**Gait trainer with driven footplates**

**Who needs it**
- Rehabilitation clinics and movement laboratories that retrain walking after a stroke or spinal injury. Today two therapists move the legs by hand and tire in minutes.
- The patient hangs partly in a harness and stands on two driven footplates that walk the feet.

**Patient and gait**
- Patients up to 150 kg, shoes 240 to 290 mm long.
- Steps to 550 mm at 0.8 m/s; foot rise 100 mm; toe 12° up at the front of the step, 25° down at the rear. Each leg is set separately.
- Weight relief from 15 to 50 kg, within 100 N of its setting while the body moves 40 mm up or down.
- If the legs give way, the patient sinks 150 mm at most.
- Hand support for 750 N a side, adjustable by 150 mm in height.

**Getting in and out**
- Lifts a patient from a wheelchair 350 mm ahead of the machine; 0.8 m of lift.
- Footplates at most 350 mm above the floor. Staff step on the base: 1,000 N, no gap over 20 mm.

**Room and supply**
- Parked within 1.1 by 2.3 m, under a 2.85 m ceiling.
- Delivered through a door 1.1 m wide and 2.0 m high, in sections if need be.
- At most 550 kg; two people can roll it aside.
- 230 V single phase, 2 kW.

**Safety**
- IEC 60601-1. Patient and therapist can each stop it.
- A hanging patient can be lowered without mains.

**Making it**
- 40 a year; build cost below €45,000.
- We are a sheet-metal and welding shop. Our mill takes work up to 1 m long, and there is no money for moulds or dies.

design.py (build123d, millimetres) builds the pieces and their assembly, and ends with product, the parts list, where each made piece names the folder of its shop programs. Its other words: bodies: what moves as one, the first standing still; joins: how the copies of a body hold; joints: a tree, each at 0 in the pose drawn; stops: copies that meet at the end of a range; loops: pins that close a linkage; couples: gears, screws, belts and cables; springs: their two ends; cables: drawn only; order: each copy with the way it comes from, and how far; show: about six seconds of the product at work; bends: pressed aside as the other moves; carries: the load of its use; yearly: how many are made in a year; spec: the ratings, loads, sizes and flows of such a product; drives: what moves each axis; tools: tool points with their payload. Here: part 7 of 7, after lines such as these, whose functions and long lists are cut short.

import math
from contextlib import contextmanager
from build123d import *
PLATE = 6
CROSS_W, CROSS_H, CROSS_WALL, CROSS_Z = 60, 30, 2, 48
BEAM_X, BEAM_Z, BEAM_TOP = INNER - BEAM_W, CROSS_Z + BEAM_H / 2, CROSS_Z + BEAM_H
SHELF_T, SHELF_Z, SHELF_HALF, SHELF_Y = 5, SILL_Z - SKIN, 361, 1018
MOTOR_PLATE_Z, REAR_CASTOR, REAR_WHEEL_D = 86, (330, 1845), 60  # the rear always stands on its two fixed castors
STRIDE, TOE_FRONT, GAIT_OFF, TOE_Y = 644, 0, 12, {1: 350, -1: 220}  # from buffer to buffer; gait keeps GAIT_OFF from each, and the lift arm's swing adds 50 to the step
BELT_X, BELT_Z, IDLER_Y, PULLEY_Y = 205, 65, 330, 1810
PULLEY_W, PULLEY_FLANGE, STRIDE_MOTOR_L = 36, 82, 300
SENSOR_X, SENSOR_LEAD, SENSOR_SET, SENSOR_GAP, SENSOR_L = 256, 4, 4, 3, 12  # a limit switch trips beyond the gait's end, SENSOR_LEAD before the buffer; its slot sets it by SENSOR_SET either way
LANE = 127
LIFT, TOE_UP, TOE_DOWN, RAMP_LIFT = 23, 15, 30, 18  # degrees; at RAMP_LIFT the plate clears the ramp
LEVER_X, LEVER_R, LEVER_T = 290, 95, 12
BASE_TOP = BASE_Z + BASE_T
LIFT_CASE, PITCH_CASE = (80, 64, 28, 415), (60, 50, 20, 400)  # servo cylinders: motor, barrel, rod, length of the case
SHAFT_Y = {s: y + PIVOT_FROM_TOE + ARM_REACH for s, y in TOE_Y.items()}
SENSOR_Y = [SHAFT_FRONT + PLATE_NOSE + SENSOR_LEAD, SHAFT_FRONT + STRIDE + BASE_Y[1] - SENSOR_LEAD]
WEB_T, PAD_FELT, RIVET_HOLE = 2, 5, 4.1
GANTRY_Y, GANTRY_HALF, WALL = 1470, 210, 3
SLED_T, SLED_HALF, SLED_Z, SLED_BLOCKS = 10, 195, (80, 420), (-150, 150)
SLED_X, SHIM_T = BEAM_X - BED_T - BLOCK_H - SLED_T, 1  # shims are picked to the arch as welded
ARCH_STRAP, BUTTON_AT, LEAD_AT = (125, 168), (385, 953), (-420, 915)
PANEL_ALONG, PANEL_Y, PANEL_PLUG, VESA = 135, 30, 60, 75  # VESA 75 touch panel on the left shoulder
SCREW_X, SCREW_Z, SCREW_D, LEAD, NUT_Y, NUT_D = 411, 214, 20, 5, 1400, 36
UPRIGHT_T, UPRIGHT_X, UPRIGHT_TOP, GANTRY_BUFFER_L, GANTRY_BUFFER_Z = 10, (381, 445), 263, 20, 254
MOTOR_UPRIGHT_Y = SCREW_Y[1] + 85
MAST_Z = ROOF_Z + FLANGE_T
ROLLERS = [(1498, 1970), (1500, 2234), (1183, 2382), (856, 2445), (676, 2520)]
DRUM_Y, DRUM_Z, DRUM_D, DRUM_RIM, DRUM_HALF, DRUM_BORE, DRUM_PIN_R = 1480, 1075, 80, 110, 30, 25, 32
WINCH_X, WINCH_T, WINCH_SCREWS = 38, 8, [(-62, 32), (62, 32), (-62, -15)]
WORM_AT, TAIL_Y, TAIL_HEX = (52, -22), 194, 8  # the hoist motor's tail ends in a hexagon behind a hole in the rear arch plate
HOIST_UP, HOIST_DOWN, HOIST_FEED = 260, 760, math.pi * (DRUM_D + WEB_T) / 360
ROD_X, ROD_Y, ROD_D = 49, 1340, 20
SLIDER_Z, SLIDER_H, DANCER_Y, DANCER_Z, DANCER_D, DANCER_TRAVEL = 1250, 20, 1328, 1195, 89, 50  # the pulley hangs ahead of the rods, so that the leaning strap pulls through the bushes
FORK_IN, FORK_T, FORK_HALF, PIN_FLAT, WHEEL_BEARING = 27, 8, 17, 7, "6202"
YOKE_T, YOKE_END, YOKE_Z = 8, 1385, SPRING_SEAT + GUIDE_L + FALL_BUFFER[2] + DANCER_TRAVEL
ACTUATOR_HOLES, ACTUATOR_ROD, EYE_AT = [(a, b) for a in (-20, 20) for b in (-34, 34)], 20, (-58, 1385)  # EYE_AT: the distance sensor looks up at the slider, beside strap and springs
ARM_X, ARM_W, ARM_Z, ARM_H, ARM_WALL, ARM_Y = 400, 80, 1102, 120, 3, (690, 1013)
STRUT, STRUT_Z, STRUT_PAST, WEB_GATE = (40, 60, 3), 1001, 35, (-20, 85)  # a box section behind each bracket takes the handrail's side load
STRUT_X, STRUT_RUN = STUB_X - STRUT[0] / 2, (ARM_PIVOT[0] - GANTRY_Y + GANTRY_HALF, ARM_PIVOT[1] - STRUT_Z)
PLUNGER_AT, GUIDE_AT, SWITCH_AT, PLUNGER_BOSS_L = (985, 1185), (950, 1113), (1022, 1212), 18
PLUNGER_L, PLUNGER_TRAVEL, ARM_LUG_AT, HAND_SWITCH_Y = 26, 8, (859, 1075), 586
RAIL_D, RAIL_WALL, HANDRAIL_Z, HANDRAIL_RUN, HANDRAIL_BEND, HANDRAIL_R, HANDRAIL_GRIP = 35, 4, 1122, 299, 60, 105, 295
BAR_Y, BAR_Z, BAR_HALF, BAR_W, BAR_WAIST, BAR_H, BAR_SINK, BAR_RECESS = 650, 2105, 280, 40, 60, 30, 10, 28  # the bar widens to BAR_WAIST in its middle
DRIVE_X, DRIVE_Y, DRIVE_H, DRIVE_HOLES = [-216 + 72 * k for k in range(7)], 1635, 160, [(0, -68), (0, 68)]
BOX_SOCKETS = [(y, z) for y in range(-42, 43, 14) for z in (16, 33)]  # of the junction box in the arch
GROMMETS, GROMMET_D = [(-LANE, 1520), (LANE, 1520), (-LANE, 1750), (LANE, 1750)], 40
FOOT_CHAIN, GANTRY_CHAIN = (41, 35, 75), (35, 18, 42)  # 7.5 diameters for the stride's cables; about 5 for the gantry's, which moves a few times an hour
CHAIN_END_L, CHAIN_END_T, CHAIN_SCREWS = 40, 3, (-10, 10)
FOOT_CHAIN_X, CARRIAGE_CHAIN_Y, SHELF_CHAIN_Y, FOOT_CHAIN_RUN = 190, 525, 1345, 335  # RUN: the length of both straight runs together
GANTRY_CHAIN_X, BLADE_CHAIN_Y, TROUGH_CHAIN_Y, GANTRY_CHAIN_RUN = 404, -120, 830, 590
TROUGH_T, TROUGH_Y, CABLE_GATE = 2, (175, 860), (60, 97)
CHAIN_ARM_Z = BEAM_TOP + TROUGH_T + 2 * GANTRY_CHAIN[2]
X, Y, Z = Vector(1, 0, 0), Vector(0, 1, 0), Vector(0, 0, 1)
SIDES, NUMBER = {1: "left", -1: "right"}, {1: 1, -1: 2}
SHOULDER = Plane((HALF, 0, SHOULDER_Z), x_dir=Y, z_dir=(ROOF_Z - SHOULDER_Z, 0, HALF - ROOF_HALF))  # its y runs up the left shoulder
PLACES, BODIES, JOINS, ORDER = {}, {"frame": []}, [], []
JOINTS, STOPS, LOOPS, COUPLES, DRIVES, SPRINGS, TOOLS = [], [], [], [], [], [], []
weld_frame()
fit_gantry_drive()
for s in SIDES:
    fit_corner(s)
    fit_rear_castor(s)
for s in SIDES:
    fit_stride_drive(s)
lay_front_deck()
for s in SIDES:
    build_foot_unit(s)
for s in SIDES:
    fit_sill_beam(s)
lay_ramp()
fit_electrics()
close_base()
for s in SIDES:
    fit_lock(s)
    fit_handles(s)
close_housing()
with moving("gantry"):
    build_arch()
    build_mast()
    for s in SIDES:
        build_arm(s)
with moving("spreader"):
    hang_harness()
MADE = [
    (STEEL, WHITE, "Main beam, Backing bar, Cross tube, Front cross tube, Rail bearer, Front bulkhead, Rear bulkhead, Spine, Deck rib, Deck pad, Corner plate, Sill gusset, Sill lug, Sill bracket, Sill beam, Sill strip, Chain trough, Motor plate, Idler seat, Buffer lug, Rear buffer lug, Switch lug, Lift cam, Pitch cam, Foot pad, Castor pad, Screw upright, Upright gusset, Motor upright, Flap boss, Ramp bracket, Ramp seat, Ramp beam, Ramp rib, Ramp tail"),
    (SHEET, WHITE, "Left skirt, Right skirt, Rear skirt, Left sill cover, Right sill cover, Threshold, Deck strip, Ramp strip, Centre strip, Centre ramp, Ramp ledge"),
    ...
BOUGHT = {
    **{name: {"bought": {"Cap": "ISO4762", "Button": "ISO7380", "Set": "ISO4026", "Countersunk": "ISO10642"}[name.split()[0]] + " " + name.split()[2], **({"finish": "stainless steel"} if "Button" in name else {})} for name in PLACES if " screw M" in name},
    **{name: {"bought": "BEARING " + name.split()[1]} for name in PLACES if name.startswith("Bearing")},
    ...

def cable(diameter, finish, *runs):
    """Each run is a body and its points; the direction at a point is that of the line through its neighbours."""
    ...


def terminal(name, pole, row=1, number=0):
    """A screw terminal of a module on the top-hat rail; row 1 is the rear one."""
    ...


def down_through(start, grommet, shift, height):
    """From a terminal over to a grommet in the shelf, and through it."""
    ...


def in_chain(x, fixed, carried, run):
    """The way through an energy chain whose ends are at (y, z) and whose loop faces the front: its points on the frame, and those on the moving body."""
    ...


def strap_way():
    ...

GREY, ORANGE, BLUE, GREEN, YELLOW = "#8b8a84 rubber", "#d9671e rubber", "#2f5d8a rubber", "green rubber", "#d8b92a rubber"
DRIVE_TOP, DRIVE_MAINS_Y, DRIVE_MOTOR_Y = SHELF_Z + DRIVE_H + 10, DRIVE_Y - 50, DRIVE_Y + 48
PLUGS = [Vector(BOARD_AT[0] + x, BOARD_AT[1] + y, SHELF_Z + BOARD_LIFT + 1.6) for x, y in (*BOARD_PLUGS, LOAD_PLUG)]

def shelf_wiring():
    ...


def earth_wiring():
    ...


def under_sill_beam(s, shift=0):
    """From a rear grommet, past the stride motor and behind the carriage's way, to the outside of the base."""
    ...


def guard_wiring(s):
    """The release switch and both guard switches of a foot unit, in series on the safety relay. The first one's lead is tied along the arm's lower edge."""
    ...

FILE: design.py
def base_wiring():
    top, rear, cables = DRIVE_TOP, DRIVE_MOTOR_Y, []
    for s, side in SIDES.items():
        near, far, y, carriage = (s * LANE, GROMMETS[0][1]), (s * LANE, GROMMETS[2][1]), SHAFT_Y[s], f"{side} carriage"
        x, socket = DRIVE_X[3 + 3 * s], MOTOR_PLATE_Z + PLATE + STRIDE_MOTOR_L - 38
        cables.append(cable(10, ORANGE, ("frame", (x, rear, top), (x, rear + 10, top + 35), (x, 1800, top + 30), (s * BELT_X, 1895, 410), (s * BELT_X, 1888, socket + 8), (s * BELT_X, PULLEY_Y + 50, socket))))
        high, low = SHELF_Z - SHELF_T - FOOT_CHAIN[1] / 2, BASE_TOP + FOOT_CHAIN[1] / 2
        chain = lambda shift: in_chain(s * (FOOT_CHAIN_X + shift), (SHELF_CHAIN_Y, high), (y + CARRIAGE_CHAIN_Y, low), FOOT_CHAIN_RUN)
        cables.append(cable(FOOT_CHAIN[1] - 10, "black plastic", ("frame", *chain(0)[0][1:]), (carriage, *chain(0)[1][:-1])))
        tails = [[(184, 565, 117), (178, 592, 148), (160, 585, 190), (135, 550, 212), (LANE, 470, 222)], [(196, 565, 117), (206, 592, 148), (236, 590, 190), (278, 562, 230), (LEVER_X, 500, 255)]]  # both turn behind the sill cover's end
        for k, axis in enumerate(("pitch", "lift")):
            case, (fixed, carried) = PLACES[f"{axis.capitalize()} cylinder"][NUMBER[s] - 1], chain(12 * k - 6)
            socket = [(case * Pos(0, (PITCH_CASE, LIFT_CASE)[k][0] / 2 + rise, 75)).position for rise in (30, 9)]
            feed = down_through((DRIVE_X[3 + (k + 1) * s], rear, top), far, (s * (12 * k - 6), -6), top + 50) + [(fixed[0][0], at_y, high) for at_y in (1690, 1640, 1440)]
            cables.append(cable(10, ORANGE, ("frame", *feed, *fixed), (carriage, *carried, *[(s * x, y + dy, z) for x, dy, z in tails[k]]), (f"{side} {axis} cylinder", *socket)))
        for k, end in enumerate(SENSOR_Y):
            x, foot = 388 + 5 * k, CROSS_Z - SENSOR_L
            way = [(s * x, 1755, 170), (s * x, 1750, 85), (s * x, 1732, 58), (s * x, 1716, 56), (s * x, end + 20, 56), (s * (x - 8), end + 2, 40), (s * 345, end, 24), (s * (SENSOR_X + 20), end, 21), (s * (SENSOR_X + 2), end, 26), (s * SENSOR_X, end, foot)]
            cables.append(cable(3, GREY, ("frame", *down_through(PLUGS[2 + s + k], near, (s * (5 * k - 3), 0), 470), (s * 145, 1560, 276), (s * 150, 1700, 276), *under_sill_beam(s, 7), *way)))
    plug = Vector(-SCREW_X, MOTOR_UPRIGHT_Y + UPRIGHT_T + 122, SCREW_Z + 40)
    cables.append(cable(9, ORANGE, ("frame", *down_through((DRIVE_X[3], rear, top), GROMMETS[2], (0, 7), top + 40), *under_sill_beam(-1), (-402, 1745, 228), plug + Vector(0, 50, 22), plug + Vector(0, 15, 22), plug)))
    return cables


def gantry_wiring():
    slot, face, (bx, bz), (lx, lz) = SLED_X + SLED_T / 2, GANTRY_Y - GANTRY_HALF, BUTTON_AT, LEAD_AT
    sockets = [Vector(-WINCH_X - WINCH_T - 40, DRUM_Y + y, DRUM_Z + z) for y, z in BOX_SOCKETS]
    to_box = lambda k: [sockets[k] + Vector(-50, 0, -28), sockets[k] - X * 20, sockets[k]]
    under_winch = [(170, 1360, 1026), (-60, 1360, 1024), (-135, 1390, 1035)]
    through_web = lambda s, y: [(s * x, GANTRY_Y + y, z) for x, z in ((378, 978), (360, 984), (325, 996), (262, 1028))]
    into_mast = [(-125, 1575, 1035), (-50, 1595, 1024), (10, 1582, 1055), (15, 1575, 1150), (56, 1540, 1230)]
    pin, actuator = Vector(FORK_IN + FORK_T, DANCER_Y - 5, DANCER_Z), Vector(46, ROD_Y + 24, YOKE_Z + 160)
    to_actuator = lambda rise: [*into_mast, (62, 1490, 1350), (62, 1430, YOKE_Z), actuator + Vector(8, 40, rise - 30), actuator + Vector(0, 18, rise), actuator + Z * rise]
    middle = (GANTRY_CHAIN[1] + CHAIN_END_T) / 2
    chain = lambda shift, out=0: in_chain(GANTRY_CHAIN_X + shift, (TROUGH_CHAIN_Y, BEAM_TOP + TROUGH_T + middle - out), (GANTRY_Y + BLADE_CHAIN_Y, CHAIN_ARM_Z + middle + out), GANTRY_CHAIN_RUN)
    cables = [cable(GANTRY_CHAIN[1] - 5, "black plastic", ("frame", *chain(0)[0][1:]), ("gantry", *chain(0)[1][:-1]))]
    motor = Vector(WINCH_X + WINCH_T + WORM_AT[0] + 38, DRUM_Y + 100, DRUM_Z + WORM_AT[1])
    trunks = [  # diameter, colour, start and end, and its place in the grommet and in the chain
        (9, "black rubber", terminal("Lowering relay", 1), [motor + X * 40, motor], (-8, 6), (-8, 0)),
        (8, "black rubber", terminal("Terminal row", 4), under_winch + to_box(0), (0, 6), (1, 0)),
        (6, BLUE, terminal("Controller", -1), under_winch + to_box(1), (8, 6), (8.5, -3)),
        (5, YELLOW, terminal("Safety relay", 5), [*under_winch, (-165, 1490, 1030), *to_actuator(15)], (13, -1), (8.5, 2.5)),
    ]
    for k, (diameter, finish, start, end, in_grommet, in_links) in enumerate(trunks):
        (fixed, carried), x, z, y = chain(*in_links), BEAM_X + 4.5 + 8.5 * (k % 2), BEAM_TOP + 5 + 8 * (k // 2), GANTRY_Y + CABLE_GATE[0] + 5.5 + 9 * k
        feed = down_through(start, GROMMETS[3], in_grommet, 550 + 10 * k) + under_sill_beam(1) + [(x - 8, 1745, z + 13), *[(x, at_y, z) for at_y in (1690, 1640, 980, 930)], (fixed[0][0], 875, fixed[0][2])]
        post = [(carried[-1][0], 1400, carried[-1][2] - 2), (395, y - 70, 256), (slot + 7, y - 16, 246), (slot, y, 258), (slot, y, 278), (slot, y, 322), (slot + 5, y, 340), (395, y, 385), (400, y, 640), (400, y, 900)]
        cables.append(cable(diameter, finish, ("frame", *feed, *fixed), ("gantry", *carried, *post, *through_web(1, y - GANTRY_Y - 15), *end)))
    in_arch = lambda s, k: [*through_web(s, 10), *under_winch * (s > 0), *to_box(k)]
    for s, way, k in ((1, 1, 2), (1, -1, 3), (-1, 1, 8), (-1, -1, 9)):  # stop, key, lowering and stop buttons
        cables.append(cable(4, GREY, ("gantry", (s * bx, GANTRY_Y + way * 161, bz), (s * bx, GANTRY_Y + way * 125, bz), (s * 392, GANTRY_Y + 10 + way * 35, 966), *in_arch(s, k))))
    panel = [SHOULDER.from_local_coords((GANTRY_Y + PANEL_Y, PANEL_ALONG + PANEL_PLUG, depth)) for depth in (0, -30)]
    cables.append(cable(6, GREY, ("gantry", *panel, (240, 1430, 1042), *under_winch, *to_box(4))))
    for s, side in SIDES.items():
        (y, z), x = SWITCH_AT, s * STRUT_X
        strut = [(x, face + share * STRUT_RUN[0], STRUT_Z + share * STRUT_RUN[1]) for share in (1.2, 1, 0.15)]
        cables.append(cable(4, "black rubber", (f"{side} handrail", (s * 370, y, z + 13), (s * 364, y, z + 27), (s * 340, y - 5, z + 26)),
                            ("gantry", (x, y - 22, z - 22), *strut, (x, face - 8, STRUT_Z + 0.5), (x, face, STRUT_Z), (x, face + 8, STRUT_Z), (x, face + 18, STRUT_Z), (s * 295, face + 55, 1008), (s * 255, face + 80, 1028), *under_winch * (s > 0), *to_box(5 + (s < 0)))))
    slack = [(-ARM_X, 674, 871), (-ARM_X, 863, 778), (-410, 1100, 830), (lx, face - 30, lz - 3), (lx, face - 8, lz), (lx, face + 25, lz), (-405, GANTRY_Y - 40, 950)]
    cables.append(cable(4, GREY, ("right swivel", (-ARM_X, HAND_SWITCH_Y, HANDRAIL_Z - 32), (-ARM_X, HAND_SWITCH_Y + 3, 1037)), ("gantry", *slack, *in_arch(-1, 10))))
    eye = Vector(*EYE_AT, MAST_Z - 30)
    cables.append(cable(3, GREY, ("gantry", eye, eye - Z * 15, eye + Vector(-35, 20, -38), *to_box(7))))
    cables.append(cable(3, GREY, ("gantry", *to_box(12)[::-1], *into_mast, (62, 1460, 1270)), ("slider", *[pin + Vector(x, y, 0) for x, y in ((31, 55), (32, 17), (25, -4), (9, -5), (0, 0))])))
    cables.append(cable(4, BLUE, ("gantry", *to_box(13)[::-1], *to_actuator(0))))
    return cables


# Supplies: 230 V 16 A from the inlet, through filter and 30 mA residual current breaker to the 24 V supply, and through both contactors to the seven servo drives.
#   Their DC links are joined, so that what one axis brakes another uses; the last drive's chopper puts the rest, 3 kW at most, into the resistor.
#   24 V 25 A from the supply to the fuse module, whose channels feed the fan (1 A), the preload actuator (6 A, through two contacts of the safety relay) and, through the terminal row, controller and
#   sensor board (2 A), safety relay and its switches (1 A), the drives' logic and brakes (10 A), and the arch (3 A), where each socket of the junction box is fused for its own lead.
#   The battery (25 A fuse) is charged through a blocking diode and backs nothing. It feeds the hoist driver through the battery relay, which drops with the mains, the key or a stop: switched off, nothing drains it.
# Earth: inlet to shelf to terminal row, and from there a wire each to the frame and to the housing's front, lid and sides; each motor through its own cable. The gantry carries 24 V only.
# Motors: drives 1 to 7 (from the right) feed right stride, right lift, right pitch, gantry, left pitch, left lift and left stride, each by one orange
#   hybrid cable for motor (18 A peak at most), brake and encoder. The hoist driver (30 A) feeds hoist motor, brake and encoder through the lowering relay and one cable in the left post.
# Sensors: four limit switches go to the sensor board. Distance sensor, both arm sensors, touch panel and the preload actuator's commands go to the junction box in the arch, and by the blue bus cable
#   to the controller. The arch's cable has 12 cores: 24 V (2), the load pin's bridge for the sensor board (4), the stop loop (4) and the lowering button (2). The yellow one is the preload actuator's only supply.
# Stop: the stop buttons at the arch's front and rear, the patient's switch, the key switch, each foot unit's release switch and two guard switches, and the ready contact of every drive, which opens
#   when its axis lags or trips, lie in series on the safety relay. At once it cuts the preload actuator, drops the battery relay, disables the hoist driver and has the servos brake at peak torque; 0.1 s later
#   it opens safe torque off on all seven drives, which drops their brakes, and both contactors. A guard switch that has tripped is muted only to drive forward off its cam.
#   The lowering button works past all of these: its relay puts the battery straight on hoist motor and brake, downward. With no current at all the hand crank lowers the patient.
CABLES = [
    cable(WEB_T, "black fabric", ("gantry", (0, BAR_Y, ROLLERS[-1][1])), ("spreader", (0, BAR_Y, ROLLERS[-1][1] - HOIST_UP - 20))),
    {"d": WEB_T, "finish": "black fabric", "through": strap_way()},
    *shelf_wiring(), *earth_wiring(), *base_wiring(), *guard_wiring(1), *guard_wiring(-1), *gantry_wiring(),
]

# One gait cycle in six phases: the toe's place, lift and pitch, and the rise of the unloading pulley
GAIT = [(300, 6, 0, 0), (480, 13, 18, 12), (TOE_FRONT + STRIDE - GAIT_OFF, RAMP_LIFT, TOE_DOWN, 24), (330, 16, 6, 0), (TOE_FRONT + GAIT_OFF, 6, -12, 12), (150, 3, 0, 24)]
WALK = [{"move": {"unloading": 13 + GAIT[k % 6][3], **{f"{side} {axis}": value for s, side in SIDES.items() for toe, lift, pitch, _ in [GAIT[(k + 3 * (s < 0)) % 6]] for axis, value in (("stride", toe - TOE_Y[s]), ("lift", lift), ("pitch", pitch))}}, "seconds": 0.5} for k in range(7)]
REST = {name: 0 for name in (*WALK[0]["move"], "preload")}
SHOW = [{"move": {"gantry": -700, "drum": 400}, "seconds": 1.2}, {"move": {"gantry": 0, "drum": 0, "preload": 90}, "seconds": 1.2}, *WALK, {"move": REST, "seconds": 0.5}]

product = {
    "name": "Footplate trainer",
    "yearly": 40,
    "pieces": {**{name: {"folder": name.lower().replace(" ", "_"), "material": material, "finish": finish} for material, finish, names in MADE for name in names.split(", ")}, **BOUGHT},
    "bodies": BODIES,
    "joins": JOINS,
    "joints": JOINTS,
    "stops": STOPS,
    "loops": LOOPS,
    "couples": COUPLES,
    "springs": SPRINGS,
    "bends": [["Lifting strap-1", "Mast cover-1"], ["Lifting strap-1", "Strap roller-5"]],  # as it is hauled in it runs on over the last roller
    "drives": DRIVES,
    "tools": TOOLS,
    "cables": CABLES,
    "order": ORDER,
    "show": SHOW,
    "carries": [{"on": ["Spreader bar-1"], "newtons": 1500}, {"on": ["Tray-1"], "newtons": 1500}, {"on": ["Handrail-1"], "newtons": 750}, {"on": ["Ramp strip-1"], "newtons": 1000}, {"on": ["Left sill cover-1"], "newtons": 1000}],
    "spec": {"grams": 400000, "volts": 230, "watts": 2000},
}
